**Kick-off memo: robotic lawn mower**

Owners of larger gardens want the grass kept short without walking behind a machine. We will build a battery robotic lawn mower that works alone inside a buried boundary wire and drives itself back to its dock. Plan for 10,000 a year.

**Mowing**
- Cutting width at least 200 mm; cutter speed 2,500 rpm.
- Cutting height set from the control panel, at least from 25 to 50 mm.
- At least 0.4 m/s on level lawn; slopes to 20 degrees.

**Supply and dock**
- 22.2 V nominal, 70 W mean draw, 1.5 hours of mowing per charge.
- The dock exists. Its two sprung contacts stand 44 mm apart, 179 mm over the ground, and meet the mower from the front. They give 25.2 V and 7 A at most. Recharge within an hour.
- A dealer must be able to change the battery without exposing the electronics.

**Size**
- At most 800 mm long, 620 mm wide and 340 mm high, to suit the dock and a garden gate.
- At most 16 kg, with a place to carry it by.

**Environment**
- It lives outdoors in rain and wet grass, and owners will hose it down: IP45.

**Safety**
- Design to IEC 60335-2-107.
- It must notice a bump from any side, and tell which side.
- It must notice being lifted before the drive wheels leave the lawn.
- The cutter must stand still within 2 seconds of any stop.
- A stop control on top must work with 25 N or less, wherever on it a hand lands.
- Nobody should reach the control panel without first having stopped the machine.

Layout, materials, processes and suppliers are open. Show me the alternatives you turned down, and tell me plainly what still needs testing.

## Design

Positions are in millimetres from the ground under the drive axle: x forward, y left, z up.

**What the lawn asks**

1. **Climbing.** At the 16 kg limit, a 20 degree slope takes 54 N. Rolling drag in grass, taken as a tenth of the wheel load, adds 15 N. On wheels of 112.5 mm radius that is 69 × 0.1125 / 2 = 3.9 N m each.
2. **Energy.** 70 W × 1.5 h = 105 Wh. Eighteen 18650 cells, six in series and three in parallel, give 22.2 V × 5.4 Ah = 120 Wh.

**Where wheels and cutter stand**

3. **Two driven rear wheels and two front casters.** The mower steers by wheel speed and needs no steering drive. One central caster would be simpler, but level with the cutter's axis its support reaches only 108 mm to each side. Casters at y ±124 make that 171 mm.
4. **Cutter between the axles, at x 190.** The blade tips stay about 150 mm inside the skirt's sides. A swivelling caster passes the blade shield with about 35 mm to spare.

**A shell that feels bumps and lifts**

5. **The whole shell floats on the chassis.** A switched bumper strip would have to run round the whole body, and would still not feel a lift. Four holders let the shell move 10 mm each way along and across, and rise 10 mm.
6. **Centring springs.** Each gives about 6 N at rest and 11 N at full float, so four hold the shell with 24 to 44 N. The shell weighs an estimated 35 N, so a 20 degree slope pulls it with 12 N and it stays centred. The wheels can push with 2 × 4 / 0.1125 = 71 N, enough to move it fully against an obstacle.
7. **Sensing through the wall.** A magnet in each post faces a three-axis Hall sensor inside the chassis. It reads direction and lift without a hole in the deck.
8. **The carrying grip hangs on the shell's tail.** A hand raises the shell before the chassis, which weighs about 100 N, follows.

**Keeping the water out**

9. **One sealed chassis, tub and cover.** Separate boxes for motors and boards would each need a joint and cable seals. A hollow 4 mm cord is squeezed to 3 mm. It pushes with about 0.35 N/mm over 1.64 m, or 570 N: 41 N for each of 14 screws.
10. **The battery has its own bay**, which opens downward. Its hatch comes off without opening the board space. The caster bearings stand outside the seal.

**Cutting, and changing the height**

11. **Three swinging blades on a disc.** A fixed steel bar of 220 × 40 × 2 mm would carry 19 J at 2,500 rpm. One 2.4 g blade carries under 1 J and folds back from a stone. Pivots at 84 mm plus 26 mm of blade give a 220 mm circle. Each blade pulls with 0.0024 × 0.093 × 262² = 15 N.
12. **Only the cutting unit moves.** Raising the chassis on its wheels would lift up to 157 N at four places. The unit weighs about 15 N and runs on two 8 mm rods. An M8 screw drives it and holds it unpowered, as its lead angle is 3 degrees and its friction angle over 6.
13. **Lift drive.** 220 rpm × 18/46 × 1.25 mm = 108 mm/min, so 40 mm takes 22 s at the motor's rated 24 V, and about 22 × 24 / 17 = 31 s near the end of a charge. It is rated at 200 N. A current limit keeps a stall to about 600 N, which a rib across the guide tower's roof helps to carry.

**Driving**

14. **Wheel gearmotors:** 4 N m rated, 8 N m peak, 40 rpm. Half the mower's weight on one wheel bends the 12 mm shaft with 68 N × 39 mm; over 170 mm³ that is 16 MPa. The supplier must confirm the gearbox bearings for this load.
15. **Blade motor:** 0.25 N m at 2,500 rpm, 65 W, driving the disc directly. Wheel and blade motors are wound to give their rated speed and torque from 17 V. The controller shuts them off at 18 V, 3 V a cell, and leads and bridges take up to 1 V. Motors wound for 24 V would by then fall to 2,500 × 17 / 24 = 1,770 rpm at the blades and 0.47 × 17 / 24 = 0.33 m/s at the wheels. On a fuller pack the controller holds the speed down.

**Stop first, then open**

16. **One red bar across the top stops the mower and frees the lid.** A separate button and lid lock would allow opening without stopping. The bar trips two switches after 1.6 mm. Springs and switches then resist with 2 × 3.7 N × 92 mm + 2 × 2.5 N × 76 mm = 1,060 N mm. That is 15 N at the crest and 20 N at the front edge, nearest the pivot. Its fingers lean on the lid's latch by then, which adds an estimated 2 N at that edge; further down, they wedge it off the lid's catch.
17. **A hardware latch blocks the motor bridges** when a stop or lid switch opens or a lift is seen. Their supply stays on, so that they can brake.

**Making 10,000 a year**

- Injection moulding suits the housings: mostly 3 mm walls, about 1.5 degrees of draft on the chassis walls and 0.6 on ribs and bosses.
- Chassis, shell frame and grip: PP-GF30, stiff and indifferent to water. Motor cup, blade disc, caster forks and motor flanges: PA6-GF30. Outer skin: ASA, for sunlight. Lid: PC.
- Drive wheels: PP with TPE moulded over. Caster wheels: bare PP. Holders: acetal sliders and HDPE sleeves, which run dry.
- Blades, lid catch, latch, lid spring and charging contacts: stamped. Caster pins and blade screws: cold headed. Wheel hubs and pinion: sintered. Lead screw, nut, blade hub and posts: turned.
- Bellows: moulded EPDM. Flat gaskets: die cut.
- Bought: motors, battery, display, bearings, seals, switches, connectors, vents and screws.

**Cables**

- Looms run in forks along the tub's walls. The blade motor's lead has slack for the height travel.
- The battery lead follows the pack out of the hatch until its plug can be reached.
- One lead with a sealed M8 plug joins shell and chassis.

**Assembly and service**

1. Fit vent, main switch, guide rods and lower screw bearing to the tub, then clamp the bellows in its well.
2. Lower in the cup with its motor and lead screw; add the guide tower and lift gear.
3. Fit wheel drives, casters and boards.
4. Build panel and sensors into the cover, lay the cord and close the chassis.
5. Insert the battery and close its hatch.
6. Screw on the four holders; fit wheels, shield, disc and blades.
7. Screw the frame, with lid and stop bar, to the posts and plug it in. Fit the joined skirt, top cover and grip, screwed from below.

Blades and battery are changed from underneath.

**Check against the brief**

- Volume: met; the shaping processes suit 10,000 a year.
- Cutting width: met, 220 mm. Height: met, 20 to 60 mm. Cutter speed: met by the motor's rating, 2,500 rpm at rated torque down to the pack's lowest voltage, 18 V. Speed on the pack, and in wet grass, is still to be tested.
- Speed: met, 0.47 m/s by the motors' rating, down to the pack's 18 V. Slope: torque met, 3.3 N m needed at 13.8 kg against 4; grip on wet grass to be tested.
- Supply: 22.2 V met. Run time: met at 70 W mean, 1.7 h; the mean draw is to be tested.
- Dock: contact spacing and height met, 44 mm apart with upright faces from 174 to 184 mm. Charge: 5.4 Ah / 7 A = 46 min, to which the taper at the end adds, so the hour isn't shown. The pack's supplier must confirm 7 A, or 2.3 A a cell, and the length of the taper; the full hour is to be tested.
- Battery change: met, four screws.
- Size: met, 710 × 550 × 301 mm. Mass: met, 13.8 kg, with a carrying grip.
- IP45, the 2 second stop and IEC 60335-2-107: to be tested.
- Bump and its side: provided for on all sides; thresholds to be tested.
- Lift: missed in one case. A lift by the grip or the skirt moves the posts, but hands under the chassis itself do not, and they can then be under a running cutter. Before release, each drive wheel and each caster needs a sprung mount that lets it sag as the chassis rises, and a sensor that trips the hardware latch while that wheel still touches the lawn. Still to be worked out are the mounts' travel and spring force, and how a gearmotor that moves stays sealed to the tub. The model doesn't yet have these mounts and sensors.
- Stop force: not yet shown. The sum gives about 22 N at the worst edge against 25 N, without pin friction or the tolerances of springs and switches. These must be added, and softer bar springs chosen if the total exceeds 25 N. Panel access: met, as the bar trips its switches before it frees the lid.

**Weak spots still open**

- At full speed the mower carries 1.5 J, and the springs take only 0.34 J. Braking and the holders' stops must take the rest; the load on those stops has to be worked out before release.
- Carried by the tail, the mower hangs nose down. The grip's ends then lean on the skirt's corners and the chassis hangs on the holders; both need a load test.
- At the lowest cut, the cup's arm clears the bellows' clamp ring by only 1 mm; the tolerances between them must be added up.
- One catch holds the lid; a 12 mm deep rib has to keep both front corners down, which is to be measured on the first lids.

design.py (build123d, millimetres) builds the pieces and their assembly, and ends with product, the parts list, where each made piece names the folder of its shop programs. Its other words: bodies: what moves as one, the first standing still; joins: how the copies of a body hold; joints: a tree, each at 0 in the pose drawn; stops: copies that meet at the end of a range; couples: gears, screws, belts and cables; followers: pushed along until they touch; rolls: how it runs on the floor; springs: their two ends; cables: drawn only; order: each copy with the way it comes from, and how far; show: about six seconds of the product at work; along: threaded on before the wire is fixed; bends: pressed aside as the other moves; limbs: a latch, tab or flap that bends as part of its piece; yearly: how many are made in a year; spec: the ratings, loads, sizes and flows of such a product; drives: what moves each axis; tools: tool points with their payload. Part 1 of 4:

FILE: design.py
"""Robotic lawn mower: a sealed chassis on two drive wheels and two casters, under a floating shell."""

import functools
import math

from build123d import *

# x points forward, y to the left; the origin lies on the floor under the middle of the drive axle.

# ---- Mouldings and their screws
WALL = 3
RIB = 1.6  # at its tip
DRAFT = 0.6  # ribs, bosses and pockets
WALL_DRAFT = 1.5
BOSS, PILOT, CLEAR, PILOT_DEPTH = 8.6, 3.3, 4.8, 14  # for the 4.2 x 16 housing screws
SMALL_BOSS, SMALL_PILOT, SMALL_CLEAR = 6, 2.3, 3.4  # for the 2.9 x 9.5 board screws
SINK_RELIEF = (2.5, 0.3)  # the groove round a boss behind a glossy skin: its width, and its depth as a share of the wall
BOARD, BOARD_HOLE, BOARD_CORNER, STRIP_CORNER = 1.6, 3.2, 2, 2
LEAD_IN = 0.6  # at the mouths of seats
GASKET, GASKET_SET = 2, 1.6  # free, and as the screws squeeze it
O_RING, GLAND, GLAND_WIDE = 1.5, 1.2, 2  # the cord of the O-rings behind screw holes, and the room that it has

# ---- Shell: its character lines, from the middle of the tail round the left side to the middle of the nose
BELT = [(-180, 0, 100), (-180, 60, 100), (-180, 120, 98), (-179, 176, 92), (-178, 228, 81), (-167, 266, 71), (-133, 275, 65), (-94, 275, 63),
        (-44, 275, 62), (10, 275, 63), (60, 275, 66), (105, 272, 69), (145, 267, 69), (185, 262, 69), (235, 255, 69), (295, 248, 69), (361, 239, 69),
        (425, 221, 68), (474, 181, 67), (501, 126, 67), (514, 64, 67), (517, 0, 67)]
FENDER = [(-177, 0, 132), (-177, 59, 133), (-177, 118, 137), (-175, 173, 144), (-174, 223, 151), (-163, 260, 151), (-131, 271, 147), (-93, 272, 144),
          (-44, 272, 140), (10, 272, 136), (60, 272, 132), (105, 269, 130), (145, 264, 128), (185, 259, 125), (235, 252, 121), (294, 245, 117),
          (358, 234, 115), (418, 213, 114), (465, 174, 112), (489, 120, 110), (500, 60, 108), (503, 0, 108)]
VALLEY = [(-176, 0, 142), (-176, 59, 143), (-174, 116, 147), (-170, 168, 154), (-164, 212, 161), (-153, 245, 161), (-127, 266, 159), (-92, 270, 160),
          (-43, 271, 158), (11, 271, 154), (60, 271, 150), (105, 267, 148), (145, 261, 146), (185, 255, 142), (234, 248, 135), (292, 238, 128),
          (350, 218, 127), (398, 188, 130), (438, 151, 134), (464, 106, 137), (477, 54, 138), (481, 0, 138)]
ARCH = [(-175, 0, 150), (-174, 58, 151), (-171, 115, 155), (-166, 165, 162), (-159, 206, 169), (-148, 238, 172), (-125, 262, 175), (-92, 268, 190),
        (-42, 267, 224), (11, 267, 237), (60, 267, 230), (105, 264, 210), (145, 259, 180), (185, 253, 159), (234, 246, 150), (290, 233, 148),
        (346, 211, 150), (394, 183, 154), (433, 147, 158), (458, 103, 161), (469, 52, 163), (472, 0, 164)]
CHEEK = [(-173, 0, 157), (-172, 58, 158), (-168, 113, 162), (-162, 162, 169), (-154, 200, 177), (-143, 231, 182), (-122, 256, 193), (-90, 265, 222),
         (-41, 263, 252), (12, 263, 262), (61, 263, 254), (105, 260, 234), (145, 255, 203), (184, 249, 182), (233, 241, 173), (288, 225, 169),
         (339, 198, 171), (380, 166, 175), (411, 129, 179), (433, 90, 184), (444, 46, 188), (446, 0, 189)]
SEAM = [(-170, 0, 166), (-169, 57, 167), (-164, 112, 171), (-157, 158, 178), (-148, 193, 185), (-136, 221, 192), (-118, 247, 205), (-86, 255, 233),
        (-39, 255, 260), (13, 255, 270), (61, 255, 264), (105, 254, 244), (145, 251, 213), (184, 245, 193), (231, 230, 191), (281, 206, 194),
        (326, 175, 198), (359, 140, 203), (380, 102, 209), (390, 67, 215), (394, 33, 219), (395, 0, 220)]
FLANK = [(-162, 0, 187), (-161, 55, 187), (-154, 105, 190), (-145, 147, 194), (-136, 178, 200), (-124, 204, 209), (-105, 225, 226), (-75, 232, 250),
         (-33, 235, 272), (16, 236, 281), (63, 237, 279), (106, 238, 267), (144, 236, 250), (182, 227, 237), (227, 208, 229), (273, 182, 225),
         (314, 152, 224), (345, 121, 223), (365, 90, 224), (375, 59, 226), (378, 28, 229), (379, 0, 230)]
SHOULDER = [(-146, 0, 209), (-144, 50, 209), (-135, 94, 213), (-126, 130, 217), (-116, 156, 222), (-104, 176, 230), (-86, 191, 243), (-60, 197, 259),
            (-22, 199, 271), (22, 201, 276), (65, 203, 277), (106, 205, 275), (143, 204, 272), (180, 195, 269), (221, 176, 265), (263, 152, 259),
            (299, 125, 252), (327, 99, 246), (347, 74, 242), (357, 49, 240), (360, 23, 240), (361, 0, 240)]
STRIP = [(-119, 0), (-119, 25), (-118, 49), (-116, 69), (-112, 86), (-104, 98), (-90, 105), (-70, 107), (-35, 108), (13, 107), (59, 106), (99, 103),
         (132, 99), (165, 94), (199, 89), (235, 82), (269, 73), (301, 62), (330, 50), (344, 43), (346, 23), (346, 0)]  # the opening that lid, stop bar and front panel fill
HEM_HEIGHTS = [75, 75, 72, 58, 48] + [46] * 17
FENDER_ROUND = [5] * 6 + [6, 8, 10, 10, 10, 10, 12, 14, 18, 24, 30] + [32] * 5
VALLEY_ROUND, ARCH_ROUND, CHEEK_ROUND = 8, 10, 4
BELT_WALL, HEM_TUCK, HEM_INSIDE = 4.4, 2, 3.7  # the hem tucks in only as far as its wall allows
CROWN = [115, 198, 254, 275, 284, 288, 290, 289, 285, 277, 264, 246, 222, 190]  # the strip's middle line
CROWN_START, CROWN_STEP, CROWN_RADIUS = -200, 50, 750
GAP = 0.8  # at the seams
SEAM_LAND = [0.2] * 7 + [1, 1.8, 1.8, 1.8, 1] + [0.2] * 10  # the upright edge of the top cover
HEM_STEP = [(-220, 54), (78, 54), (98, 45)]  # the hem stands higher beside the wheels: x, z
GRIP = [(186, 77), (220, 52)]  # the grip recess in the tail: y, z
GRIP_TROUGH = [(-174.6, 70), (-150, 116), (-150, 168), (-171, 220), (-168.5, 236), (-150, 236), (-127, 168), (-127, 126),
               (-139, 102)]  # the carrying grip behind it, in plan: it passes the lugs' cheeks and reaches the tail's corners
GRIP_Z, GRIP_WEB, GRIP_RIBS = (79, 101), 150, (68, 104, 118, 168, 220)  # its heights, its webs' top, y of its cross ribs
LUG_Y = 139
LUG = [(65, -191.5, -176, 40.5), (97, -194, -177, 45), (129, -190.5, -175.6, 41.5), (135, -188.5, -175, 40), (139, -185, -174.5, 38),
       (141, -180, -174, 35)]  # z, rear face, root, width
LUG_ROOM = [(40, -190.2, -145, 37.8), (97, -189.6, -145, 36.6), (128, -187, -145, 35), (134, -185, -145, 33.5), (137.5, -179, -145, 31)]
LUG_TOE = (-153, 47)  # x, z
SHELF = 27  # the skirt's flange under the top cover
SHELF_SCREWS, SHELF_INSET = ((1, 3), (4, 5), (9, 10), (13.6, 6), (16, 10), (19, 10)), 17  # place along the seam, and the seat's drop
CHARGE_PORT = (436, 464, 96)  # x from, x to, width

# ---- Lid, stop bar, front panel and the frame under them
LID_FRONT, BAR_REAR, BAR_FRONT, PANEL_REAR = 76, 78, 128, 129.5
LID_HINGE, LID_OPEN, KNUCKLE, LID_KNUCKLE = (-113, 232), 80, 6.4, (58, 64)  # x, z; degrees; diameter; y from and to
HINGE_BEVEL = (-124, 227.2, 17)  # the top cover's bevel between the knuckles: x and z where it begins, and its angle to the strip
LID_RECESS, RECESS_DEPTH, LID_RIM = [(-41, 98), (-80, 97), (-96, 60), (-101, 0)], 1.2, 8
LID_BEAM_X, LID_BEAM = 70, 12  # the rib that holds its front corners down beside the catch: its place and its depth
RECESS_BEVEL, RECESS_CORNER = 11, 9  # its front runs out at so many degrees, between round corners
LID_TAILS = [side * y for y in (61, 47, 33) for side in (1, -1)]  # tails under its hinge end its swing against the frame
LID_TAIL_WALL, LID_TAIL_RIB, LID_TAIL_RISE = 1.4, 12.5, 0.5  # their draft climbs with the lid, so that their roots stay thin
LID_TAIL = [(-3, 0), (-2.6, -26), (0.6, -26), (14, 2)]  # x, z from the hinge
LID_EDGE, LID_BRIM, HINGE_NOTCH = 1.6, 2.2, 5  # its edge is thinner, to swing past the top cover
LID_DIMPLE = (-88, 6, 3)  # x, length, width
LID_HOLES = [(-108, y) for y in (-15, 0, 15)]
BAR_PIVOT, BAR_PRESS, BAR_EAR = (180, 272), 3.5, (91.8, 94)  # x, z; degrees; its arms' y from and to
BAR_HUMP, BAR_ENDS = [(80, 288), (84, 295.5), (110, 301), (127.5, 290)], (69, 62, 54, 77)  # its middle section in x and z, and the half width at each corner
BAR_SPRINGS, BAR_SPRING_D, BAR_SPRING_Z, BAR_PEG_Z = [(88, y) for y in (93, -93)], 7, (258, 279.5), 272
BAR_CUP, BAR_DRAIN = 17, 4  # the bore of each spring's cup, and the drain beside the spring
BAR_ARM, BAR_ARM_TOP = [(100, 282), (126, 267), (150, 267), (170, 268.8), (182, 268.5), (184, 270.5)], 276  # its lower edge in x and z
BAR_SLOT, BAR_REST = (108, 174), 136  # x of the frame's slots for the arms, and of the ribs that the springs hold them against
BAR_FOOT, BAR_FOOT_GAP, BAR_HEEL = 12, 0.6, (120, 279)  # over each switch: length, free travel; x and z of the heel that ends the stroke
FINGER, FINGER_Y = [(80.5, 271.2), (83.3, 271.2), (94, 290)], 11  # the bar's fingers, which wedge the latch open: x, z
STOP_SWITCHES, STOP_SWITCH_Z = [(104, y) for y in (50, -50)], 266
LID_SWITCH, LID_SWITCH_PRESS, SWITCH_CUP, DRAIN = (40, 100, 264), 3, 22, 2.5
PLUNGER_SWITCH, PLUNGER_TOP, PLUNGER_TRAVEL = (12, 15, 6, 14), 8, 6  # barrel, head, plunger, nut; it trips after 1 mm
PIN, PIN_LENGTH, PIN_RIDGES, LUG_WIDE, HINGE_PLAY = 3, 10, 3.2, 4.2, 0.4
PANEL = [(129.5, 91), (172, 81), (219, 69), (264, 53), (311, 33), (316, 0)]
PANEL_PROUD, PANEL_WALL, LEDGE, LEDGE_WALL = 1.5, 2.2, 16, 2
FRAME = [(-135, 108), (-54, 198), (96, 182), (234, 165), (290, 134), (322, 116), (342, 50)]
FRAME_DROP, FRAME_WELL, FRAME_WELL_FLOOR = 14, (-66, 72, 160), 236  # x from, x to, width
FRAME_RIBS, FRAME_RIB = [((74, 18), (305, 18)), ((74, 69), (226, 69)), ((226, 0), (226, 150)), ((226, 95), (256, 95)), ((66, 81), (86, 167)),
                         ((-20, 81), (-20, 101)), ((-31, 155), (-44, 183)), ((-68, 70), (-121, 98))], 12  # on its left half; their depth
SEAT_DROP, TRIM_DROP = 22, 18  # screw seats under the skin
FRAME_SCREWS = [(x, s * y) for x, y in ((-126, 100), (-46, 188), (88, 172), (226, 155)) for s in (1, -1)]  # a driver passes the chassis
PANEL_SCREWS = [(160, 40), (160, -40), (262, 0)]
SURROUND_SCREWS = [(x, s * y) for x, y in ((146, 79), (326, 20)) for s in (1, -1)]
CATCH = [(41, 274.5), (70, 274.5), (70, 259.5), (80.6, 259.5)]  # the middle of its strip: x, z
CATCH_SCREWS, CATCH_WIDE, CATCH_SHEET, CATCH_BEND = [(46, 0), (60, 0)], 14, 1, 6
LATCH_X, LATCH_WIDE, LATCH_SHEET, LATCH_BEND = 78.5, 28, 0.3, 2  # a leaf on the frame, whose window takes the catch's toe
LATCH_FOOT, LATCH_HIGH, LATCH_FLARE, LATCH_SWING = 18, 25.5, (10, 40), 11  # its flare's length and angle; the degrees that it bends
LATCH_WINDOW, LATCH_PLAY, LATCH_SCREWS = (16.4, 6), 0.4, [(-12.5, y) for y in (7, -7)]
LATCH_NICHE = (101, 33)  # x to, width
LEAF_AT, LEAF_WIDE, LEAF_SHEET, LEAF_ARM, LEAF_ANGLE = (2, -93, 268), 12, 0.5, 46, 9  # the lid's pop-up spring
LEAF_FOOT, LEAF_SCREWS, LEAF_BEND, LEAF_FREE = 22, (-8, -17), 3, 7
LID_FEET, LID_REST = [(64, y) for y in (94, -94)], 271

# ---- Chassis
TUB = [(-108, 168), (58, 168), (104, 134), (348, 134), (372, 72), (436, 72)]
TUB_CORNER, TUB_ROUND, RIM, REAR_FLOOR, FRONT_FLOOR, FLOOR_STEP = 20, 7, 152, 60, 108, 46
CORD, CORD_BORE, GROOVE, GROOVE_DEPTH, RIM_FLANGE, RIM_LIP = 4, 2.4, 5, 3, 8, 4  # the hollow cord presses with about 0.35 N/mm
RIM_EAR, RIM_GUSSET = 14, 15  # the width of the cover's ears, and the height of their gussets
RIM_SCREWS = [(x, s * y) for x, y in ((-122, 70), (-70, 182), (50, 182), (150, 148), (250, 148), (330, 148), (414, 86)) for s in (1, -1)]
FLOOR_RIBS = (150, 230, 290, 330)
LOOM_FORKS, LOOM_Y, LOOM_SLOT = FLOOR_RIBS[::2], 112, (4.4, 130, 146)  # the looms' slots: width, floor, top
DECK, DECK_RIBS = 170, (262, 325)
LEAD_CLIPS, LEAD_CLIP_Y, LEAD_CLIP = (70, 190), 92, (3.2, 8)  # forks under the cover for the front holders' leads: x, y, slot and depth
CONSOLE, CONSOLE_TOP = [(-58, 82), (53, 82)], 232
DOME, DOME_TOP = [(20, 76), (140, 76), (215, 50), (246, 22)], 223
SHELL_SOCKET, SOCKET, SOCKET_PLUG = (100, 110), (10, 14, 3, 12, 12), (8, 6.5, 10, 30)  # M8 A: barrel, flange, its height, tail, nut; thread, its length, body, length
MAIN_BUTTON = (19, 22, 15, 22)  # barrel, head, button, nut
BUTTON_SEAL, BUTTON_GLAND = 1, 0.8  # the cord of the O-ring under the head, and the depth of its groove
BUTTON_HEAD, BUTTON_RAISE, BUTTON_TRAVEL, BUTTON_DEPTH = 1.5, 2, 1.5, 18
BATTERY, BATTERY_X, BATTERY_Z, BAY_TOP = (72, 116, 60), -14, 66, 131  # six cells in series, three in parallel
BAY = [(BATTERY_X + side * (BATTERY[0] / 2 + 0.6), BATTERY[1] / 2 + 0.6) for side in (-1, 1)]
BAY_LEAD, HATCH_RISE, FOAM = (-30, 40), 62, 6
BATTERY_PLUG, PLUG_ROOM, PLUG_ROOM_TOP = (11, 11, 14), 17, 146  # the pack's power and thermistor plugs stand in a turret of the bay
HATCH_SCREWS, HATCH_RIB = [(BATTERY_X + dx, y) for dx in (47.5, -47.5) for y in (42, -42)], 4
SEAL_FOAM, SEAL_FOAM_SET = 3, 2  # gaskets of closed-cell foam on hatch and display window: free, and squeezed
MAIN_SWITCH, VENT, VENT_D = (-45, 115), (-45, -115), 12
CONTACTS, CONTACT, CONTACT_WIDE, CONTACT_SHEET = [(412, y) for y in (22, -22)], [(-8, 0.5), (18, 0.5), (18, 14)], 16, 1
CONTACT_BEND, CONTACT_HOLE, CONTACT_SLEEVE, BONDED_SEAL = 3, 4.3, (6, 4.2), (7, 4.5, 1)  # outside, bore, thickness
GROMMET = (8, 12, 16, 2)  # bore, hole, flange, flange's thickness

# ---- Boards
MAIN_BOARD, MAIN_BOARD_AT, MAIN_STAND = (220, 88), (-88, 0, 116), 8
MAIN_HOLES = [(x, y) for x in (-104, -36, 36, 104) for y in (-38, 38)]
HOLDER_FEET, HOLDER_FOOT_Z = [(-82, y) for y in (126, -126)], 77
LOOP_BOARD, LOOP_BOARD_AT = (50, 110), (402, 0, 120)
LOOP_HOLES = [(x, y) for x in (-20, 20) for y in (-28, 28)]
HALL_BOARD, HALL_HOLES, HALL_OFFSET, HALL_STAND = (40, 26), [(-15, 0), (15, 0)], 6, 8  # the sensor lies at its origin
PANEL_BOARD, PANEL_BOARD_AT = (102, 148), (-3, 0, 217.7)
PANEL_HOLES = [(x, s * y) for x, y in ((-47, 20), (-47, 60), (1, 20), (1, 60), (44, 45)) for s in (1, -1)]
KEYS, KEY, KEY_TOP, KEY_SWITCH = [(x, 18 * k) for x in (-14, -32) for k in range(-3, 4)], 12, 16.6, 5  # on the panel board
KEY_WEB = (7.8, 2, 0.7)  # the cone that each key springs on: radius, height, width
KEY_RIB, KEY_RIB_WIDE, MAT, MAT_BRIM, MAT_SQUEEZE = (-41.5, -4.5, -63.5, 63.5), 1.2, 2, 2, 0.45  # the console's rib seals the mat on the board
BUZZER = (37, -56)
DISPLAY, DISPLAY_X, PANE, PANE_BORDER = (42, 75, 5.5), 27.5, 2, 5
PANE_PLAY, PANE_WALL, PANE_ROOM = 0.4, 1.5, 0.6  # the window stands on the board, and touches the display nowhere

# ---- Drive wheels; heights along the axle count from the gearbox's face
WHEEL_R, TREAD_R, WHEEL_RIM_R, LUGS, TREAD_LUG = 112.5, 107, 103, 22, 6
MOTOR_Y = 182
TYRE = (22, 56)
FLANGE, FLANGE_WALL, FLANGE_SCREWS, FLANGE_BORE = (68, 58), 4, (54, 44), 50
GEARBOX_D, GEARBOX_LONG, GEARBOX_PILOT, GEARBOX_PCD, WHEEL_MOTOR_LONG = 42, 52, 25, 35, 106
SHAFT_SEAL = (12, 22, 7)
AXLE, AXLE_FLAT, AXLE_THREAD, AXLE_END, HUB, HUB_HEX = 12, 11, 8, 52, (14, 18, 39), 22  # hub: flange, hexagon, end
SPOKES, CAP_R, CAP_SEAT, CAP_BEAD, CAP_WALL = 8, 25, 52, 0.5, 2

# ---- Casters
CASTERS, TRAIL, CASTER_R, CASTER_WIDE = [(397, y) for y in (124, -124)], 25, 45, 34
STEM, CROWN_Z, CASTER_BOSS_Z, FORK_GAP, FORK_LEG = 8, 95, 116, 37.6, 3.3
B608, B626 = (8, 12.5, 22, 7), (6, 10.2, 19, 6)  # bore, inner ring, outside, width
BEARING_WALL, BEARING_GRIP = 2.7, 0.2  # twice what a moulded seat strays
CRUSH_RIBS, CRUSH_RIB, CRUSH_RELIEF = 12, 1.4, 0.3  # count, width, and the bore's clearance between them
CLIP, CLIP_GROOVE, CLIP_D = 0.9, 7, 14  # DIN 6799
PIN_HEAD, PIN_END, STEM_SEAT = (13, 2.5), 3, 7.85

# ---- Cutting unit; heights count from the cutting plane
CUT_X, CUT_HEIGHT, CUT_RANGE = 190, 40, (20, 60)
BLADE, BLADE_EYE, BLADE_R, BLADES, BLADE_BEVEL = (35, 18, 0.6), 9, 84, 3, 15  # a cutting circle of 220
SHOULDER_D, BLADE_HOLE, BLADE_SCREW_HEAD, INSERT = 6, 6.3, (11, 2.5), (5, 6)
BLADE_SOCKET, RELIEF = (3, 1.8), (3.1, 1)  # across flats, depth; the groove between thread and shoulder
DISC_R, DISC_Z, DISC_HUB_Z, DISC_PCD, DISC_PILOT, VANES = 97, 1, 12, 32, 14, 6
BLADE_HUB = (42, 19, 18, 26)  # flange, its top; neck, its top
SHIELD_R, SHIELD_HEM, SHIELD_PCD, SHIELD_EYE = 135, 6, 70, 48  # room for a circle of 250
CUP_R, CUP_Z, CUP_TOP, CUP_ARM, CUP_EARS = 42, 28, 132, 110, 98
BLADE_MOTOR_SEAL = 45  # the bore of the O-ring round its screws
BLADE_MOTOR_D, BLADE_MOTOR_LONG, BLADE_MOTOR_PILOT, BLADE_MOTOR_PCD, SPINDLE, SPINDLE_FLAT = 57, 76, 22, 36, 8, 7.5
WELL_R, WELL_EYE, WELL_TOP, WELL_PCD, WELL_SCREWS = 74, 58, 120, 130, 6
BELLOWS_R, BELLOWS_FOLDS, BELLOWS_WALL = (46, 55), 3, 1.5
BELLOWS_BANDS, BELLOWS_WEB = (39.2, 61), 1.4  # its flanges are squeezed only in a narrow band beside the screws, and thinner beyond
CLAMP_RIB = 4.4

# ---- Height drive
RODS, ROD, ROD_LENGTH, ROD_Z = [(112, y) for y in (48, -48)], 8, 100, 101
ROD_GRIP, BUSH_GRIP = 0.05, 0.12  # as much as their bosses bear; tub and tower shut the rods in
BUSH, EARS, ROD_SLOT = (8, 12, 8), (17.5, 15), (8.2, 9.2)  # the cup runs on the first rod, and a slot on the second keeps it from turning
SCREW_X, SCREW_D, SCREW_LEAD, SCREW_END, SCREW_BEARINGS = 98, 8, 1.25, 5, (112, 192.2)
MODULE, PINION_TEETH, GEAR_TEETH, GEAR_Z, GEAR_WIDE = 1, 18, 46, 206.5, 6
LIFT_MOTOR_X = SCREW_X - MODULE * (PINION_TEETH + GEAR_TEETH) / 2
LIFT_MOTOR_D, LIFT_MOTOR_LONG, LIFT_MOTOR_PILOT, LIFT_MOTOR_PCD, LIFT_SHAFT = 28, 78, 16, 22, (6, 5.5, 16)
TOWER, TOWER_TOP, TOWER_FOOT_Z = (47, 126, 134), 201.2, 125  # x from, x to, width
TOWER_RIB = (124.5, 214)  # on its roof, over the open front and ahead of the gear: x, top
TOWER_SCREWS = [(x, y) for x in (68, 114) for y in (78, -78)]
NUT, NUT_SCREWS = (29, 5, 12, 14), [(0, 10.5), (0, -10.5)]  # flange, its thickness; body, length
HOME, HOME_Z = (82, 36), 120
MAGNET = (6, 3)

# ---- Shell holders; sizes count from the post's axis on the chassis cover
HOLDERS = [(-20, 129, 180), (-20, -129, 0), (284, 95, 180), (284, -95, 0)]  # x, y, turn
FLOAT, LIFT, SLIDE_PLAY, HOLDER_WALL = 10, 10, 0.3, 2.4
FOOT, FOOT_HIGH, SLIDER_REACH = (-15, 15, -11, 27), 9, 36
WINDOW, CENTRING_D = 24, 8  # the centring springs' length and diameter
CAP_SCREWS, CAP_RIM = [(x, 6) for x in (-55, 55)], (2, 3)  # the rim round its window: width, height
POST, POST_HEAD, POST_HEAD_Z, POST_MAGNET = 10, 14.8, (1, 6), (10, 3)  # only the head bears sideways, level with the springs
SPIGOT, SPIGOT_LONG, SPIGOT_KNURL, POST_THREAD, POST_WASHER = 8, 12, (3, 7), (10.5, 12.5), (12, 4.3, 1)  # thread: tapped, drilled
SLEEVE_D, SLEEVE_BORE, SLEEVE_EYE, SLEEVE_TOP = 20.4, 15.2, 11.4, POST_HEAD_Z[1] + LIFT + WALL
POST_CUP, POST_CUP_RIBS = 58, 4  # the frame's cups, which stand on the sleeves and roof the caps' windows


# ================================================================ Shapes that the pieces share
def grown(height, draft):
    return abs(height) * math.tan(math.radians(draft))


def peg(d, root, tip, draft=DRAFT):
    """A round boss, or a core pin, along z: d across at its tip, and wider toward its root."""
    place = Plane((0, 0, root), x_dir=(1, 0, 0), z_dir=(0, 0, tip - root))
    if not draft:
        return Solid.make_cylinder(d / 2, abs(tip - root), place)
    return Solid.make_cone(d / 2 + grown(tip - root, draft), d / 2, abs(tip - root), place)


def rod(d, start, end):
    return peg(d, start, end, 0)


def pilot(mouth, end, d=PILOT):
    """The cored hole that a screw forms its thread in."""
    return peg(d - 2 * grown(end - mouth, DRAFT), mouth, end)


def stud(root, tip, d=BOSS, hole=PILOT):
    """A screw boss, cored down to its root."""
    return peg(d, root, tip) - pilot(tip, root, hole)


def small_stud(root, tip):
    return stud(root, tip, SMALL_BOSS, SMALL_PILOT)


def tube(outside, inside, start, end):
    return rod(outside, start, end) - rod(inside, start, end)


def rounded(points, radius=0):
    """A closed outline through points in a plane; its corners take one radius, or one each."""
    corners, turns = [Vector(p) for p in points], []
    for k, (corner, r) in enumerate(zip(corners, radius if isinstance(radius, (list, tuple)) else [radius] * len(corners))):
        back, on = (corners[k - 1] - corner).normalized(), (corners[(k + 1) % len(corners)] - corner).normalized()
        half = math.radians(back.get_angle(on)) / 2
        turns.append([corner + back * (r / math.tan(half)), corner + (back + on).normalized() * (r / math.sin(half) - r),
                      corner + on * (r / math.tan(half))] if r else [corner])
    edges = []
    for turn, following in zip(turns, turns[1:] + turns[:1]):
        edges += [Edge.make_three_point_arc(*turn)] if len(turn) > 1 else []
        edges.append(Edge.make_line(turn[-1], following[0]))
    return Wire(edges)


def pad(x0, x1, y0, y1, root, tip, radius=0, draft=DRAFT):
    """A block, rib or pocket along z: these sizes at its tip, and wider toward its root."""
    def level(z, more):
        return rounded([(x0 - more, y0 - more, z), (x1 + more, y0 - more, z), (x1 + more, y1 + more, z), (x0 - more, y1 + more, z)],
                       radius and radius + more)
    return Solid.make_loft([level(root, grown(tip - root, draft)), level(tip, 0)], ruled=True)


def wider(box, by):
    return box[0] - by, box[1] + by, box[2] - by, box[3] + by


def sunk(box, root, tip, radius):
    """A block that has these sizes at its root, and narrows toward its tip."""
    return pad(*wider(box, -grown(tip - root, DRAFT)), root, tip, radius)


def rib(start, end, root, tip, thick=RIB):
    """A rib from one point of the plan to another."""
    way = Vector(end) - Vector(start)
    return pad(0, way.length, -thick / 2, thick / 2, root, tip).moved(Location(start, math.degrees(math.atan2(way.Y, way.X))))


def fin(points, y, thick, tip_z, rise=0):
    """An upright plate with this outline in x and z, which is thinnest along the line z = tip_z + rise * x."""
    return Solid.make_loft([rounded([(x, y + side * (thick / 2 + grown(z - rise * x - tip_z, DRAFT)), z) for x, z in points]) for side in (-1, 1)],
                           ruled=True)


def cross_pin(d, x, z, y0, y1, draft=0):
    """A cylinder along y, from its root y0 to its tip y1."""
    return peg(d, y0, y1, draft).moved(Location((x, 0, z), (-90, 0, 0)))


def turned(points):
    """A solid of revolution about z from its section in radius and height."""
    return Solid.revolve(Face(rounded([(r, 0, z) for r, z in points])), 360, Axis.Z)


def mirrored(half):
    """A whole outline from its left half."""
    return [*half, *((x, -y) for x, y in reversed(half) if y)]


def inset(points, by):
    """An outline that runs clockwise, moved inward."""
    corners = [Vector(p) for p in points]
    normals = [(b - a).cross(Vector(0, 0, 1)).normalized() for a, b in zip(corners, corners[1:] + corners[:1])]
    return [p + (m + n) * (by / (1 + m.dot(n))) for p, m, n in zip(corners, normals[-1:] + normals, normals)]


def contour(half, radius, more, z):
    """A symmetric outline with round corners, grown by so much, at a height."""
    points = [Vector(p) for p in mirrored(half)]
    convex = [(b - a).cross(c - b).Z < 0 for a, b, c in zip(points[-1:] + points, points, points[1:] + points[:1])]
    return rounded([p + Vector(0, 0, z) for p in inset(points, -more)], [radius + (more if out else -more) for out in convex])


def tray(half, radius, more, at, start, end, slope=0):
    """A prism on such an outline: grown by `more` at the height `at`, and widening upward at `slope` degrees."""
    return Solid.make_loft([contour(half, radius, more + (z - at) * math.tan(math.radians(slope)), z) for z in (start, end)], ruled=True)


def folded(middle, thick, radius, wide):
    """A bent strip from its middle line in x and z, with round corners at its ends."""
    points = [Vector(x, 0, z) for x, z in middle]
    ways = [(b - a).normalized() for a, b in zip(points, points[1:])]
    normals = [Vector(-way.Z, 0, way.X) for way in ways]
    turns = [0, *(math.copysign(1, way.dot(normal)) for way, normal in zip(ways[1:], normals)), 0]
    sides = [[(p + (m + n) * (side * thick / 2 / (1 + m.dot(n))), turn and radius + thick * (turn != side))
              for p, m, n, turn in zip(points, normals[:1] + normals, normals + normals[-1:], turns)] for side in (1, -1)]
    corners, radii = zip(*sides[0], *reversed(sides[1]))
    strip = Solid.extrude(Face(rounded([p - Vector(0, wide / 2, 0) for p in corners], radii)), (0, wide, 0))
    return strip.fillet(STRIP_CORNER, [edge for edge in strip.edges().filter_by(GeomType.LINE) if abs(edge.length - thick) < 0.001])


def spur(teeth, backlash=0.15):
    """The outline of an involute gear of 20 degrees, with a tooth on the x axis."""
    pitch = MODULE * teeth / 2
    base, root, tip = pitch * math.cos(math.radians(20)), pitch - 1.25 * MODULE, pitch + MODULE

    def unwound(r):
        return math.tan(math.acos(min(base / r, 1))) - math.acos(min(base / r, 1))

    def at(r, k, side):
        angle = 2 * math.pi * k / teeth + side * ((math.pi * MODULE / 2 - backlash) / (2 * pitch) + unwound(pitch) - unwound(r))
        return r * math.cos(angle), r * math.sin(angle)

    edges, radii = [], [root + (tip - root) * step / 5 for step in range(6)]
    for k in range(teeth):
        edges += [Edge.make_spline([at(r, k, -1) for r in radii]), Edge.make_line(at(tip, k, -1), at(tip, k, 1)),
                  Edge.make_spline([at(r, k, 1) for r in reversed(radii)]), Edge.make_line(at(root, k, 1), at(root, k + 1, -1))]
    return Face(Wire(edges))


def polar(radius, count, start=0):
    return [(radius * math.cos(a), radius * math.sin(a)) for a in (math.radians(start + 360 * k / count) for k in range(count))]


# ================================================================ The shell's skin
UP = Vector(0, 0, 1)


def line(points):
    return [Vector(p) for p in points]


def spline(values, u):
    """The point at u of the even cubic spline that has these control points."""
    k = min(max(math.floor(u), 1), len(values) - 3)
    t = u - k
    a, b, c, d = values[k - 1:k + 3]
    return (a * (1 - t) ** 3 + b * (3 * t ** 3 - 6 * t * t + 4) + c * (-3 * t ** 3 + 3 * t * t + 3 * t + 1) + d * t ** 3) / 6


def deck(x, y):
    """The height of the surface that lid, stop bar and front panel lie in."""
    return spline(CROWN, (x - CROWN_START) / CROWN_STEP) - y * y / (2 * CROWN_RADIUS)


def ring(half):
    """A closed, symmetric character line: the cubic spline that has these control points, in six arcs."""
    points = [*half, *(Vector(p.X, -p.Y, p.Z) for p in half[-2:0:-1])]
    span, points = len(points) // 6, points[-1:] + points + points[:2]
    knots = [(a + b * 4 + c) / 6 for a, b, c in zip(points, points[1:], points[2:])]
    ways = [(c - a) / 2 for a, c in zip(points, points[2:])]
    return Wire([Edge.make_spline(knots[k:k + span + 1], [ways[k], ways[k + span]], parameters=list(range(span + 1)), scale=False)
                 for k in range(0, 6 * span, span)])


def along(half):
    """The way that a line runs at each of its points."""
    ends = [Vector(half[1].X, -half[1].Y, half[1].Z), *half, Vector(half[-2].X, -half[-2].Y, half[-2].Z)]
    return [b - a for a, b in zip(ends, ends[2:])]


def inward(half, by, rise=0):
    """A line moved inward in plan, and up."""
    return [p + t.cross(UP).normalized() * by + UP * rise for p, t in zip(half, along(half))]


def toward(half, other, by):
    return [p + (q - p).normalized() * by for p, q in zip(half, other)]


def land(half, share=1):
    """The foot of the upright edge under a line of the seam."""
    return [p - UP * (high * share) for p, high in zip(inward(half, 0.04 * share), SEAM_LAND)]


def facing(lower, upper):
    """The outward normals of the band between two lines."""
    return [(q - p).cross(s + t).normalized() for p, q, s, t in zip(lower, upper, along(lower), along(upper))]


def under(lines, depth):
    """The same lines, that deep under the skin."""
    bands = [facing(a, b) for a, b in zip(lines, lines[1:])]
    return [[p - (m + n) * (depth / (1 + m.dot(n))) for p, m, n in zip(*three)] for three in zip(lines, bands[:1] + bands, bands + bands[-1:])]


def blend(start, corner, end):
    """The sections of a blend from one line to another, round a third."""
    return [[p * (1 - t) ** 2 + c * 2 * t * (1 - t) + q * t * t for p, c, q in zip(start, corner, end)] for t in (0, 0.25, 0.5, 0.75, 1)]


def creased(lines, rounds):
    """Bands that run straight from line to line, with a blend at each line between."""
    bands, last = [], lines[0]
    for before, corner, after, sizes in zip(lines, lines[1:], lines[2:], rounds):
        start, end = ([c + (p - c) * min(s / (p - c).length, 0.45) for c, p, s in zip(corner, side, sizes)] for side in (before, after))
        bands += [[last, start], blend(start, corner, end)]
        last = end
    return bands + [[last, lines[-1]]]


def domed(lines):
    """Two bands that flow from the first of four lines to the last."""
    middle = [(p + q) / 2 for p, q in zip(lines[1], lines[2])]
    return [blend(lines[0], lines[1], middle), blend(middle, lines[2], lines[3])]


def straight(*lines):
    return [[a, b] for a, b in zip(lines, lines[1:])]


def skin(bands):
    """The lofted faces of these bands, sewn together."""
    return Shell([face for band in bands for face in Shell.make_loft([ring(half) for half in band], ruled=len(band) == 2).faces()])


def below(solid, surface):
    """What lies under a surface of a solid that passes through it."""
    return min(solid.split(surface, keep=Keep.ALL), key=lambda part: part.center().Z)


def above(solid, surface):
    return max(solid.split(surface, keep=Keep.ALL), key=lambda part: part.center().Z)


@functools.cache
def deck_face(depth):
    """The strip's surface, that far down."""
    stations = [CROWN_START + CROWN_STEP * k for k in range(len(CROWN))]
    sections = [Edge.make_bspline([(x, y, z - depth - y * y / (2 * CROWN_RADIUS)) for x, z in zip(stations, CROWN)], range(len(CROWN) + 4), 3)
                for y in (-260, 0, 260)]
    return Shell.make_loft([Wire([edge]) for edge in sections]).face()


@functools.cache
def deck_slab(top, bottom):
    """The layer between two depths under the strip's surface."""
    return Solid.extrude(deck_face(top), (0, 0, top - bottom))


def upright(outline):
    """A prism through the whole shell."""
    return Solid.extrude(Face(outline), (0, 0, 320))


def strip_plan(x0, x1, gap=GAP):
    """The part of the strip's opening between two cuts across it, less the seam's gap."""
    return upright(ring(inward(line(STRIP), gap))) & pad(x0, x1, -200, 200, 0, 320, draft=0)


def panel_plan(more=0):
    """The front panel's shield shape."""
    left = [(x + more * (x > 300), y + more * (y > 0)) for x, y in PANEL]
    right = [(x, -y) for x, y in left]
    rear = PANEL_REAR - 9
    return upright(Wire([Edge.make_spline(left[:5]), Edge.make_three_point_arc(left[4], left[5], right[4]), Edge.make_spline(right[:5]),
                         *(Wire.make_polygon([right[0], (rear, right[0][1]), (rear, left[0][1]), left[0]],
                                             close=False).edges() if more else [Edge.make_line(right[0], left[0])])]))


SKIRT_LINES = [line(points) for points in (BELT, FENDER, VALLEY, ARCH, CHEEK, SEAM)]
SKIRT_ROUNDS = [FENDER_ROUND, *([size] * len(BELT) for size in (VALLEY_ROUND, ARCH_ROUND, CHEEK_ROUND))]
TOP_LINES = [toward(line(SEAM), line(FLANK), GAP), line(FLANK), line(SHOULDER), [Vector(x, y, deck(x, y)) for x, y in STRIP]]
SHELF_ROOT = under(SKIRT_LINES, WALL + 0.4)[-1]
SHELF_EDGE = inward(SHELF_ROOT, SHELF - WALL)
SHELF_SEATS = [(round(p.X), side * round(p.Y), round(p.Z) - drop) for u, drop in SHELF_SCREWS
               for p in [spline(inward(SHELF_ROOT, SHELF_INSET - WALL), u)] for side in (1, -1)]
GRIP_SEATS = SHELF_SEATS[:2]
FRAME_SEATS, PANEL_SEATS, SURROUND_SEATS = ([(x, y, round(deck(x, y)) - drop) for x, y in places]
                                            for places, drop in ((FRAME_SCREWS, SEAT_DROP), (PANEL_SCREWS, TRIM_DROP), (SURROUND_SCREWS, TRIM_DROP)))
SWITCH_SEATS = [*((*spot, STOP_SWITCH_Z) for spot in STOP_SWITCHES), LID_SWITCH]
HINGE_SPAN = LID_KNUCKLE[1] - LID_KNUCKLE[0] + HINGE_PLAY + LUG_WIDE
LEAF = [(x, z + LEAF_SHEET / 2) for x, z in ((-LEAF_FOOT, 0), (0, 0), *polar(LEAF_ARM, 1, LEAF_ANGLE))]
LATCH = [(-LATCH_FOOT, LATCH_SHEET / 2), (0, LATCH_SHEET / 2), (0, LATCH_HIGH),
         *((x, LATCH_HIGH + z) for x, z in polar(LATCH_FLARE[0], 1, 90 + LATCH_FLARE[1]))]
LATCH_Z = FRAME_WELL_FLOOR + WALL
LATCH_PLACE = Location((LATCH_X, 0, LATCH_Z), (0, 0, 180))
LATCH_WINDOW_Z = CATCH[-1][1] + CATCH_SHEET / 2 + LATCH_PLAY - LATCH_WINDOW[1] / 2 - LATCH_Z  # its middle, over the latch's foot
SURROUND_LEDGE = PANEL_WALL - PANEL_PROUD + 0.05


def seat_cups(seats, surface, d=BOSS):
    """Cups that hang from a surface, for bosses to stand in."""
    return [below(peg(d + 6, z + 40, z - WALL, 1).moved(Pos(x, y)), surface) for x, y, z in seats]


def seat_holes(seats, d=BOSS, clear=CLEAR):
    return [tool.moved(Pos(spot)) for spot in seats for tool in (peg(d + 1.2, 30, 0, 1), rod(clear + 0.5, 0, -WALL))]


def sink_reliefs(seats, surface, d=BOSS):
    """Pockets that thin a skin to this surface where bosses will stand."""
    return [below(peg(d + 2 * SINK_RELIEF[0], z, z + 60).moved(Pos(x, y)), surface) for x, y, z in seats]


def tilted(layer, x, z, degrees):
    """A layer of the strip, turned nose down about a line across it."""
    return layer.rotate(Axis((x, 0, z), (0, 1, 0)), degrees)


def bar_pressed(x, z):
    """The height that a point of the stop bar comes down to."""
    return BAR_PIVOT[1] + (Vector(x, z) - Vector(BAR_PIVOT)).rotate(Axis.Z, BAR_PRESS).Y


def hanging_bosses(seats, surface, boss=stud):
    return [below(boss(z + 45, z).moved(Pos(x, y)), surface) for x, y, z in seats]


# ================================================================ Shell
def lug(rows, y):
    return Solid.make_loft([rounded([(x, y - w / 2, z), (front, y - w / 2, z), (front, y + w / 2, z), (x, y + w / 2, z)], (3, 0, 0, 3))
                            for z, x, front, w in rows], ruled=True)


def toe_rib(y):
    """A lug's cheek, which runs on under the tail wall and up to the shelf."""
    middle = [*under(SKIRT_LINES, WALL / 2)[1:5], inward(SHELF_ROOT, 1, -WALL / 2), inward(SHELF_EDGE, 0, -WALL / 2)]
    crossings = [min(ring(half).intersect(Plane.XZ.offset(-y)), key=lambda v: v.X) for half in middle]
    x, z = LUG_TOE
    return fin([(x, z), (LUG[0][1] + 3, LUG[0][0] - 1), (LUG[0][1] + 3, LUG[1][0]), *((v.X, v.Z) for v in crossings[:-1]),
                (x + 2.5, crossings[-2].Z)], y, RIB, z)


@functools.cache
def make_skirt():
    belt, seam = SKIRT_LINES[0], SKIRT_LINES[-1]
    inner = [inward(belt, BELT_WALL), *under(SKIRT_LINES, WALL)[1:]]
    inner[-1] = [p + (q - p) * ((p.Z - r.Z + WALL) / (p.Z - q.Z)) for p, q, r in zip(inner[-1], inner[-2], SHELF_ROOT)]
    hem_out, hem_in = ([Vector(p.X, p.Y, z) for p, z in zip(inward(belt, by), HEM_HEIGHTS)] for by in (HEM_TUCK, HEM_INSIDE))
    shelf = straight(seam, land(seam), SHELF_ROOT, SHELF_EDGE, inward(SHELF_EDGE, -0.1, -WALL), inner[-1])
    shelf_middle = skin(straight(inward(SHELF_ROOT, 0, -WALL / 2), inward(SHELF_EDGE, 2, -WALL / 2)))
    with BuildPart() as skirt:
        add(Solid(skin(creased(SKIRT_LINES, SKIRT_ROUNDS) + shelf + creased(inner, SKIRT_ROUNDS) + straight(inner[0], hem_in, hem_out, belt))))
        with BuildSketch(Plane.XZ):
            Polygon(*HEM_STEP, (HEM_STEP[-1][0], 0), (HEM_STEP[0][0], 0), align=None)
        extrude(amount=300, both=True, mode=Mode.SUBTRACT)
        with BuildSketch(Plane.YZ.offset(-200)):
            Polygon(*GRIP, *[(-y, z) for y, z in reversed(GRIP)], align=None)
        extrude(amount=60, mode=Mode.SUBTRACT)
        # Two hollow lugs on the tail
        add([lug(LUG, y) for y in (LUG_Y, -LUG_Y)])
        add([toe_rib(side * (LUG_Y + cheek * 19.3)) for side in (1, -1) for cheek in (1, -1)])
        add([lug(LUG_ROOM, y) for y in (LUG_Y, -LUG_Y)], mode=Mode.SUBTRACT)
        add(seat_cups(SHELF_SEATS, shelf_middle))
        add(seat_holes(SHELF_SEATS), mode=Mode.SUBTRACT)
        add(pad(*CHARGE_PORT[:2], -CHARGE_PORT[2] / 2, CHARGE_PORT[2] / 2, 220, 155, 8, 1), mode=Mode.SUBTRACT)
    return skirt.part


@functools.cache
def make_top_cover():
    inner, middle = under(TOP_LINES, WALL), skin(domed(under(TOP_LINES, WALL / 2)))
    inner[-1] = [p - UP * (WALL / n.Z) for p, n in zip(inward(TOP_LINES[-1], -0.1), facing(*TOP_LINES[-2:]))]
    with BuildPart() as cover:
        add(Solid(skin(domed(TOP_LINES) + straight(TOP_LINES[-1], inner[-1]) + domed(inner) + straight(inner[0], land(TOP_LINES[0]), TOP_LINES[0]))))
        add(sink_reliefs(SHELF_SEATS + FRAME_SEATS, skin(domed(under(TOP_LINES, WALL * (1 - SINK_RELIEF[1]))))), mode=Mode.SUBTRACT)
        add(hanging_bosses(SHELF_SEATS + FRAME_SEATS, middle))
        x, z, _ = HINGE_BEVEL
        add(tilted(deck_slab(deck(x, 0) - z - 10, deck(x, 0) - z), *HINGE_BEVEL) & pad(x - 4, -110, -LID_KNUCKLE[0], LID_KNUCKLE[0], 210, 245, draft=0),
            mode=Mode.SUBTRACT)
        with Locations(*[(0, side * (LID_KNUCKLE[0] + HINGE_SPAN / 2)) for side in (1, -1)]):
            add(pad(LID_HINGE[0] - HINGE_NOTCH, -100, -HINGE_SPAN / 2 - GAP, HINGE_SPAN / 2 + GAP, 240, 212), mode=Mode.SUBTRACT)
    return cover.part


@functools.cache
def make_carrying_grip():
    """It hangs on the shell, so that a hand raises the shell on its posts before the chassis leaves the lawn.
    When the mower hangs nose down, its ends bear on the stiff corners of the tail."""
    (low, high), (x, y, z), rear = GRIP_Z, GRIP_SEATS[0], GRIP_TROUGH[0][0]
    ribs = [rib((rear, side * at), (0, side * at), high, low, 2) for at in GRIP_RIBS for side in (1, -1)]
    with BuildPart() as grip:
        add(tray(GRIP_TROUGH, 6, 0, high, low, high, -1))
        add(rib((x, -y), (x, y), high - 1, GRIP_WEB, 2))
        for side in (1, -1):
            add(peg(BOSS + 6, high - 1, z - WALL, 1).moved(Pos(x, side * y)))
            add(fin([(rear + 1, high - 1), (x, high - 1), (x, GRIP_WEB), (x - BOSS, GRIP_WEB)], side * y, 2, GRIP_WEB))
        add(tray(GRIP_TROUGH, 6, -WALL, high, low, high - WALL, -1) - ribs, mode=Mode.SUBTRACT)
        with Locations((x, y), (x, -y)):
            add([peg(BOSS + 0.6, high - WALL - 1, z - 2 * WALL, 1), rod(CLEAR, high, z)], mode=Mode.SUBTRACT)
    return grip.part


def eye(x, z, y0, y1, root, d=KNUCKLE):
    """A hinge lug that stands on the height `root`, with a round top about its pin."""
    upright_part = fin([(x - d / 2, z), (x + d / 2, z), (x + d / 2 + 1, root), (x - d / 2 - 1, root)], (y0 + y1) / 2, abs(y1 - y0), z)
    return upright_part + cross_pin(d, x, z, y0, y1)

@functools.cache
def make_shell_frame():
    middle, (x0, x1, wide) = deck_face(FRAME_DROP + WALL / 2), FRAME_WELL
    trim_seats, (spring_z, _), (niche_x, niche_wide) = PANEL_SEATS + SURROUND_SEATS, BAR_SPRING_Z, LATCH_NICHE
    leaf_screws, cup_z = [(LEAF_AT[0] + x, LEAF_AT[1]) for x in LEAF_SCREWS], DECK + SLEEVE_TOP
    with BuildPart() as frame:
        add(deck_slab(FRAME_DROP, FRAME_DROP + WALL) & upright(contour(FRAME, 15, 0, 0)))
        add([deck_slab(FRAME_DROP + 1, FRAME_DROP + FRAME_RIB) & rib((xa, side * ya), (xb, side * yb), 290, 180, 1)
             for (xa, ya), (xb, yb) in FRAME_RIBS for side in (1, -1)])
        # The well round the keypad, and before it the niche that the latch stands in
        add([below(pad(x0 - WALL, x1 + WALL, -wide / 2 - WALL, wide / 2 + WALL, 300, FRAME_WELL_FLOOR, 11, 1), middle),
             below(pad(x1, niche_x + WALL, -niche_wide / 2 - WALL, niche_wide / 2 + WALL, 300, FRAME_WELL_FLOOR, 4, 1), middle)])
        add([pad(x0, x1, -wide / 2, wide / 2, 300, FRAME_WELL_FLOOR - 1, 8, 1), pad(x1 - 5, niche_x, -niche_wide / 2, niche_wide / 2, 300, LATCH_Z, 1, 1)],
            mode=Mode.SUBTRACT)
        with Locations(*[LATCH_PLACE * Pos(spot) for spot in LATCH_SCREWS]):
            add(peg(SMALL_BOSS, -1, -11))
            add(pilot(0, -11, SMALL_PILOT), mode=Mode.SUBTRACT)
        add(seat_cups(FRAME_SEATS, middle) + seat_cups(trim_seats, middle, SMALL_BOSS))
        add(seat_holes(FRAME_SEATS) + seat_holes(trim_seats, SMALL_BOSS, SMALL_CLEAR), mode=Mode.SUBTRACT)
        # Cups that stand on the holders' sleeves; each has a ribbed boss for its post, and a drain
        add([below(peg(POST_CUP, 290, cup_z, 1).moved(Pos(x, y)), middle) for x, y, _ in HOLDERS])
        with Locations(*[(x, y, cup_z) for x, y, _ in HOLDERS]):
            add([peg(POST_CUP - 2 * WALL, 100, WALL, 1), rod(DRAIN, 0, WALL).moved(Pos(POST_CUP / 2 - WALL - DRAIN, 0))], mode=Mode.SUBTRACT)
            add([peg(SPIGOT + 6, 1, SPIGOT_LONG), *(rib(start, end, 1, SPIGOT_LONG - 1, 2)
                 for start, end in zip(polar(SPIGOT / 2 + 2, POST_CUP_RIBS, 45), polar(POST_CUP / 2 - 1, POST_CUP_RIBS, 45)))])
            add(seat(SPIGOT, SPIGOT_LONG, 0), mode=Mode.SUBTRACT)
        # Drained cups for the stop and lid switches, and for the bar's springs, in which a peg ends the bar's travel
        add(seat_cups(SWITCH_SEATS, middle, SWITCH_CUP))
        with Locations(*SWITCH_SEATS):
            add([peg(SWITCH_CUP, 30, 0, 1), rod(PLUNGER_SWITCH[0] + 0.2, 0, -WALL), rod(DRAIN, 0, -WALL).moved(Pos(SWITCH_CUP / 2 - DRAIN * 0.7, 0))],
                mode=Mode.SUBTRACT)
        add(seat_cups([(*spot, spring_z) for spot in BAR_SPRINGS], middle, BAR_CUP))
        with Locations(*BAR_SPRINGS):
            add([peg(BAR_CUP, 290, spring_z, 1), rod(BAR_DRAIN, spring_z, spring_z - WALL).moved(Pos((BAR_SPRING_D + BAR_CUP) / 4, 0))],
                mode=Mode.SUBTRACT)
            add(peg(4, spring_z, bar_pressed(BAR_SPRINGS[0][0] - 2, BAR_PEG_Z)))
        for side in (1, -1):
            add(pad(*BAR_SLOT, *sorted((side * (BAR_EAR[0] - 1.2), side * (BAR_EAR[1] + 1.2))), 280, 255, 1), mode=Mode.SUBTRACT)
            for (x, z), y in ((LID_HINGE, LID_KNUCKLE[1]), (BAR_PIVOT, BAR_EAR[1])):
                y0, y1 = side * (y + HINGE_PLAY), side * (y + HINGE_PLAY + LUG_WIDE)
                add(above(eye(x, z, y0, y1, 200), middle))
                add(cross_pin(PIN, x, z, y0 - side, y1 + side), mode=Mode.SUBTRACT)
            for x, y, z in ((BAR_HEEL[0], STOP_SWITCHES[0][1], bar_pressed(BAR_HEEL[0] - 1.2, BAR_HEEL[1])), (*LID_FEET[0], LID_REST)):
                add(rib((x, side * y - 5), (x, side * y + 5), deck(x, y) - FRAME_DROP - WALL / 2, z, 2.4))
        # Collars round the slots for the lid's tails, whose front walls stop them
        tip, root = (Vector(LID_HINGE) + Vector(corner).rotate(Axis.Z, LID_OPEN) for corner in LID_TAIL[2:])
        upper, lower = (tip + (root - tip).normalized() * reach for reach in (4, -10))
        rear = LID_HINGE[0] + LID_TAIL[0][0] - 1.5
        slot = [(rear, 245), (upper.X - 0.2, 245), (upper.X, upper.Y), (lower.X, lower.Y), (lower.X, 195), (rear - 0.6, 195)]
        for y in LID_TAILS:
            add(deck_slab(FRAME_DROP + 1, FRAME_DROP + 13) & rib((rear - 2, y), (tip.X - 0.3, y), 250, 195, LID_TAIL_WALL + 6))
            add(fin(slot, y, LID_TAIL_WALL + 2, 245), mode=Mode.SUBTRACT)
        with Locations(*leaf_screws):
            add(peg(SMALL_BOSS, LEAF_AT[2] - 6, LEAF_AT[2]))
            add(peg(SMALL_BOSS, LEAF_AT[2] - 6, LEAF_AT[2] - 12))
            add(pilot(LEAF_AT[2], LEAF_AT[2] - 10, SMALL_PILOT), mode=Mode.SUBTRACT)
    return frame.part


@functools.cache
def make_lid():
    middle, (x, z) = deck_face(WALL / 2), LID_HINGE
    rear, (front, half) = [*LID_RECESS[1:], *((px, -py) for px, py in LID_RECESS[-2:0:-1])], LID_RECESS[0]
    leaf_x = LEAF_AT[0] + LEAF_ARM * math.cos(math.radians(LEAF_ANGLE)) - 3
    with BuildSketch() as recess:
        with BuildLine():
            Spline(*rear)
            FilletPolyline(rear[-1], (front, -half), (front, half), rear[0], radius=RECESS_CORNER)
        make_face()
    hollow = deck_slab(-WALL - 1, RECESS_DEPTH) - tilted(deck_slab(0, 30), front - 1, deck(front - 1, 0), -RECESS_BEVEL)
    with BuildPart() as lid:
        add(deck_slab(0, LID_EDGE) & strip_plan(-130, LID_FRONT))
        add(deck_slab(LID_EDGE, WALL) & strip_plan(-130, LID_FRONT, GAP + LID_BRIM))
        # The label's recess; the skin keeps its thickness under it
        add(deck_slab(WALL - 0.5, WALL + RECESS_DEPTH) & upright(recess.face().outer_wire()))
        add(hollow & upright(recess.face().outer_wire()), mode=Mode.SUBTRACT)
        # Ribs along its sides and across its front, and the foot over the lid switch
        for start, end, depth in (((-36, 100), (LID_BEAM_X, 100), LID_RIM), ((-36, -100), (LID_BEAM_X, -100), LID_RIM),
                                  ((LID_BEAM_X, -100), (LID_BEAM_X, 100), LID_BEAM)):
            add(deck_slab(1, depth) & rib(start, end, 295, 255, 1.3))
        sx, sy, sz = LID_SWITCH
        add(below(rib((sx, sy - 4), (sx, sy + 2), 300, sz + PLUNGER_TOP - LID_SWITCH_PRESS), middle))
        # Tails, which run out into ribs under the recess
        for y in LID_TAILS:
            spine = [(px, deck(px, y) - depth) for px, depth in ((-90, LID_TAIL_RIB), (-80, LID_TAIL_RIB), (-66, LID_TAIL_RIB), (-20, WALL - 0.5))]
            outline = [*((x + dx, z + dz) for dx, dz in LID_TAIL), *spine, (spine[-1][0], 290), (x + LID_TAIL[0][0], 290)]
            add(below(fin(outline, y, LID_TAIL_WALL, outline[2][1] - LID_TAIL_RISE * outline[2][0], LID_TAIL_RISE), middle))
        with Locations(*LID_HOLES):
            add(rod(2, 230, 250), mode=Mode.SUBTRACT)
        with BuildSketch(Plane.XY.offset(deck(LID_DIMPLE[0], 0) + 5)):
            with Locations((LID_DIMPLE[0], 0)):
                SlotOverall(*LID_DIMPLE[1:])
        add(extrude(amount=-12, mode=Mode.PRIVATE) & deck_slab(0, RECESS_DEPTH + 0.5), mode=Mode.SUBTRACT)
        for side in (1, -1):
            # A knuckle, and beside it room for the frame's lug and for the pin's way in
            y0, y1 = (side * y for y in LID_KNUCKLE)
            add(cross_pin(KNUCKLE, x, z, y0, y1))
            add([pad(-130, x + reach, *sorted((y1, y1 + side * wide)), 220, 245, draft=0)
                 for reach, wide in ((KNUCKLE / 2 + 1, LUG_WIDE + 2 * HINGE_PLAY), (PIN / 2 + 0.9, 40))], mode=Mode.SUBTRACT)
            add(cross_pin(PIN + 0.25, x, z, y0, y1), mode=Mode.SUBTRACT)
        add(hanging_bosses([(*spot, CATCH[0][1] + CATCH_SHEET / 2) for spot in CATCH_SCREWS], middle, small_stud))
        add([below(rib((fx - 4, fy), (LID_BEAM_X, fy), 300, LID_REST), middle) for fx, fy in LID_FEET])
        leaf_z = LEAF_AT[2] + LEAF_SHEET + (leaf_x - LEAF_AT[0] + RIB / 2) * math.tan(math.radians(LEAF_ANGLE))
        add(below(rib((leaf_x, LEAF_AT[1] - 4), (leaf_x, LEAF_AT[1] + 4), 300, leaf_z), middle))
    return lid.part


def hump(less):
    """The stop bar's raised middle, that far under its skin. It is crowned like the strip."""
    (x0, z0), (x1, z1), (x2, z2), (x3, z3) = BAR_HUMP
    section = [(x0 + less, z0 - 6), (x0 + less, z0 - less / 3), (x1 + less * 0.7, z1 - less * 0.85), (x2 - less * 0.2, z2 - less),
               (x3 - less, z3 - less / 2), (x3 - less, z0 - 6)]
    crown = Axis((0, 0, z2 - CROWN_RADIUS), (1, 0, 0))
    ridge = Solid.revolve(Face(rounded([(x, 0, z) for x, z in section], (0, 0, 5, 12, 0, 0))).rotate(crown, -7), 14, crown)
    corners = [Vector(x, y - less * 1.4, z - y * y / (2 * CROWN_RADIUS)) for (x, z), y in zip(BAR_HUMP, BAR_ENDS)]
    slope = (corners[3] - corners[0]).cross(corners[2] - corners[0])
    for side in (1, -1):
        ridge = ridge.split(Plane((corners[0].X, side * corners[0].Y, corners[0].Z), z_dir=(slope.X, side * slope.Y, slope.Z)),
                            keep=Keep.TOP if slope.Z < 0 else Keep.BOTTOM)
    return ridge


@functools.cache
def make_stop_bar():
    middle, (x, y), foot_z = deck_face(WALL / 2), STOP_SWITCHES[0], STOP_SWITCH_Z + PLUNGER_TOP + BAR_FOOT_GAP
    foot = [(x - BAR_FOOT / 2, foot_z), (x + BAR_FOOT / 2, foot_z), (x + BAR_FOOT / 2 + 1, BAR_HEEL[1]), (BAR_HEEL[0] + 4, BAR_HEEL[1]),
            (BAR_HEEL[0] + 5, 302), (BAR_REAR + 1.5, 302), (BAR_REAR + 2, 284), (x - BAR_FOOT / 2 - 1, BAR_ARM[0][1])]
    arm = [*BAR_ARM, (BAR_ARM[-1][0] + 0.1, BAR_ARM_TOP), (BAR_FRONT + 0.5, BAR_ARM_TOP), (BAR_FRONT + 0.1, BAR_ARM[0][1])]
    with BuildPart() as bar:
        add(deck_slab(0, WALL) & strip_plan(BAR_REAR, BAR_FRONT))
        add(above(hump(0), middle))
        add(hump(WALL), mode=Mode.SUBTRACT)
        inside = hump(WALL / 2) + (deck_slab(WALL / 2, 70) & pad(BAR_REAR, BAR_FRONT, -70, 70, 0, 320, draft=0))
        for side in (1, -1):
            # A finger over the latch, a foot over the stop switch, and an arm that reaches forward to the pivot
            add(fin([*FINGER, (FINGER[-1][0] + 1, 302), (BAR_REAR + 1.5, 302)], side * FINGER_Y, 1.4, FINGER[0][1]) & inside)
            add(fin(foot, side * y, 1.4, foot_z) & inside)
            add(fin(arm, side * sum(BAR_EAR) / 2, BAR_EAR[1] - BAR_EAR[0] - 0.2, BAR_ARM[1][1]))
            add(cross_pin(PIN + 0.25, *BAR_PIVOT, side * (BAR_EAR[0] - 1), side * (BAR_EAR[1] + 1)), mode=Mode.SUBTRACT)
        # Crossed ribs seat and centre each spring
        for sx, sy in BAR_SPRINGS:
            add([below(rib((sx - dx * reach, sy - dy * reach), (sx + dx * reach, sy + dy * reach), 295, tip, 1.4), middle)
                 for dx, dy in ((1, 0), (0, 1)) for reach, tip in ((BAR_SPRING_D / 2 + 0.5, BAR_SPRING_Z[1]), (2, BAR_PEG_Z))])
    return bar.part


@functools.cache
def make_front_panel():
    with BuildPart() as panel:
        add(deck_slab(-PANEL_PROUD, PANEL_WALL - PANEL_PROUD) & panel_plan())
        add(sink_reliefs(PANEL_SEATS, deck_face(PANEL_WALL * (1 - SINK_RELIEF[1]) - PANEL_PROUD), SMALL_BOSS), mode=Mode.SUBTRACT)
        add(hanging_bosses(PANEL_SEATS, deck_face(-PANEL_PROUD / 2), small_stud))
    return panel.part
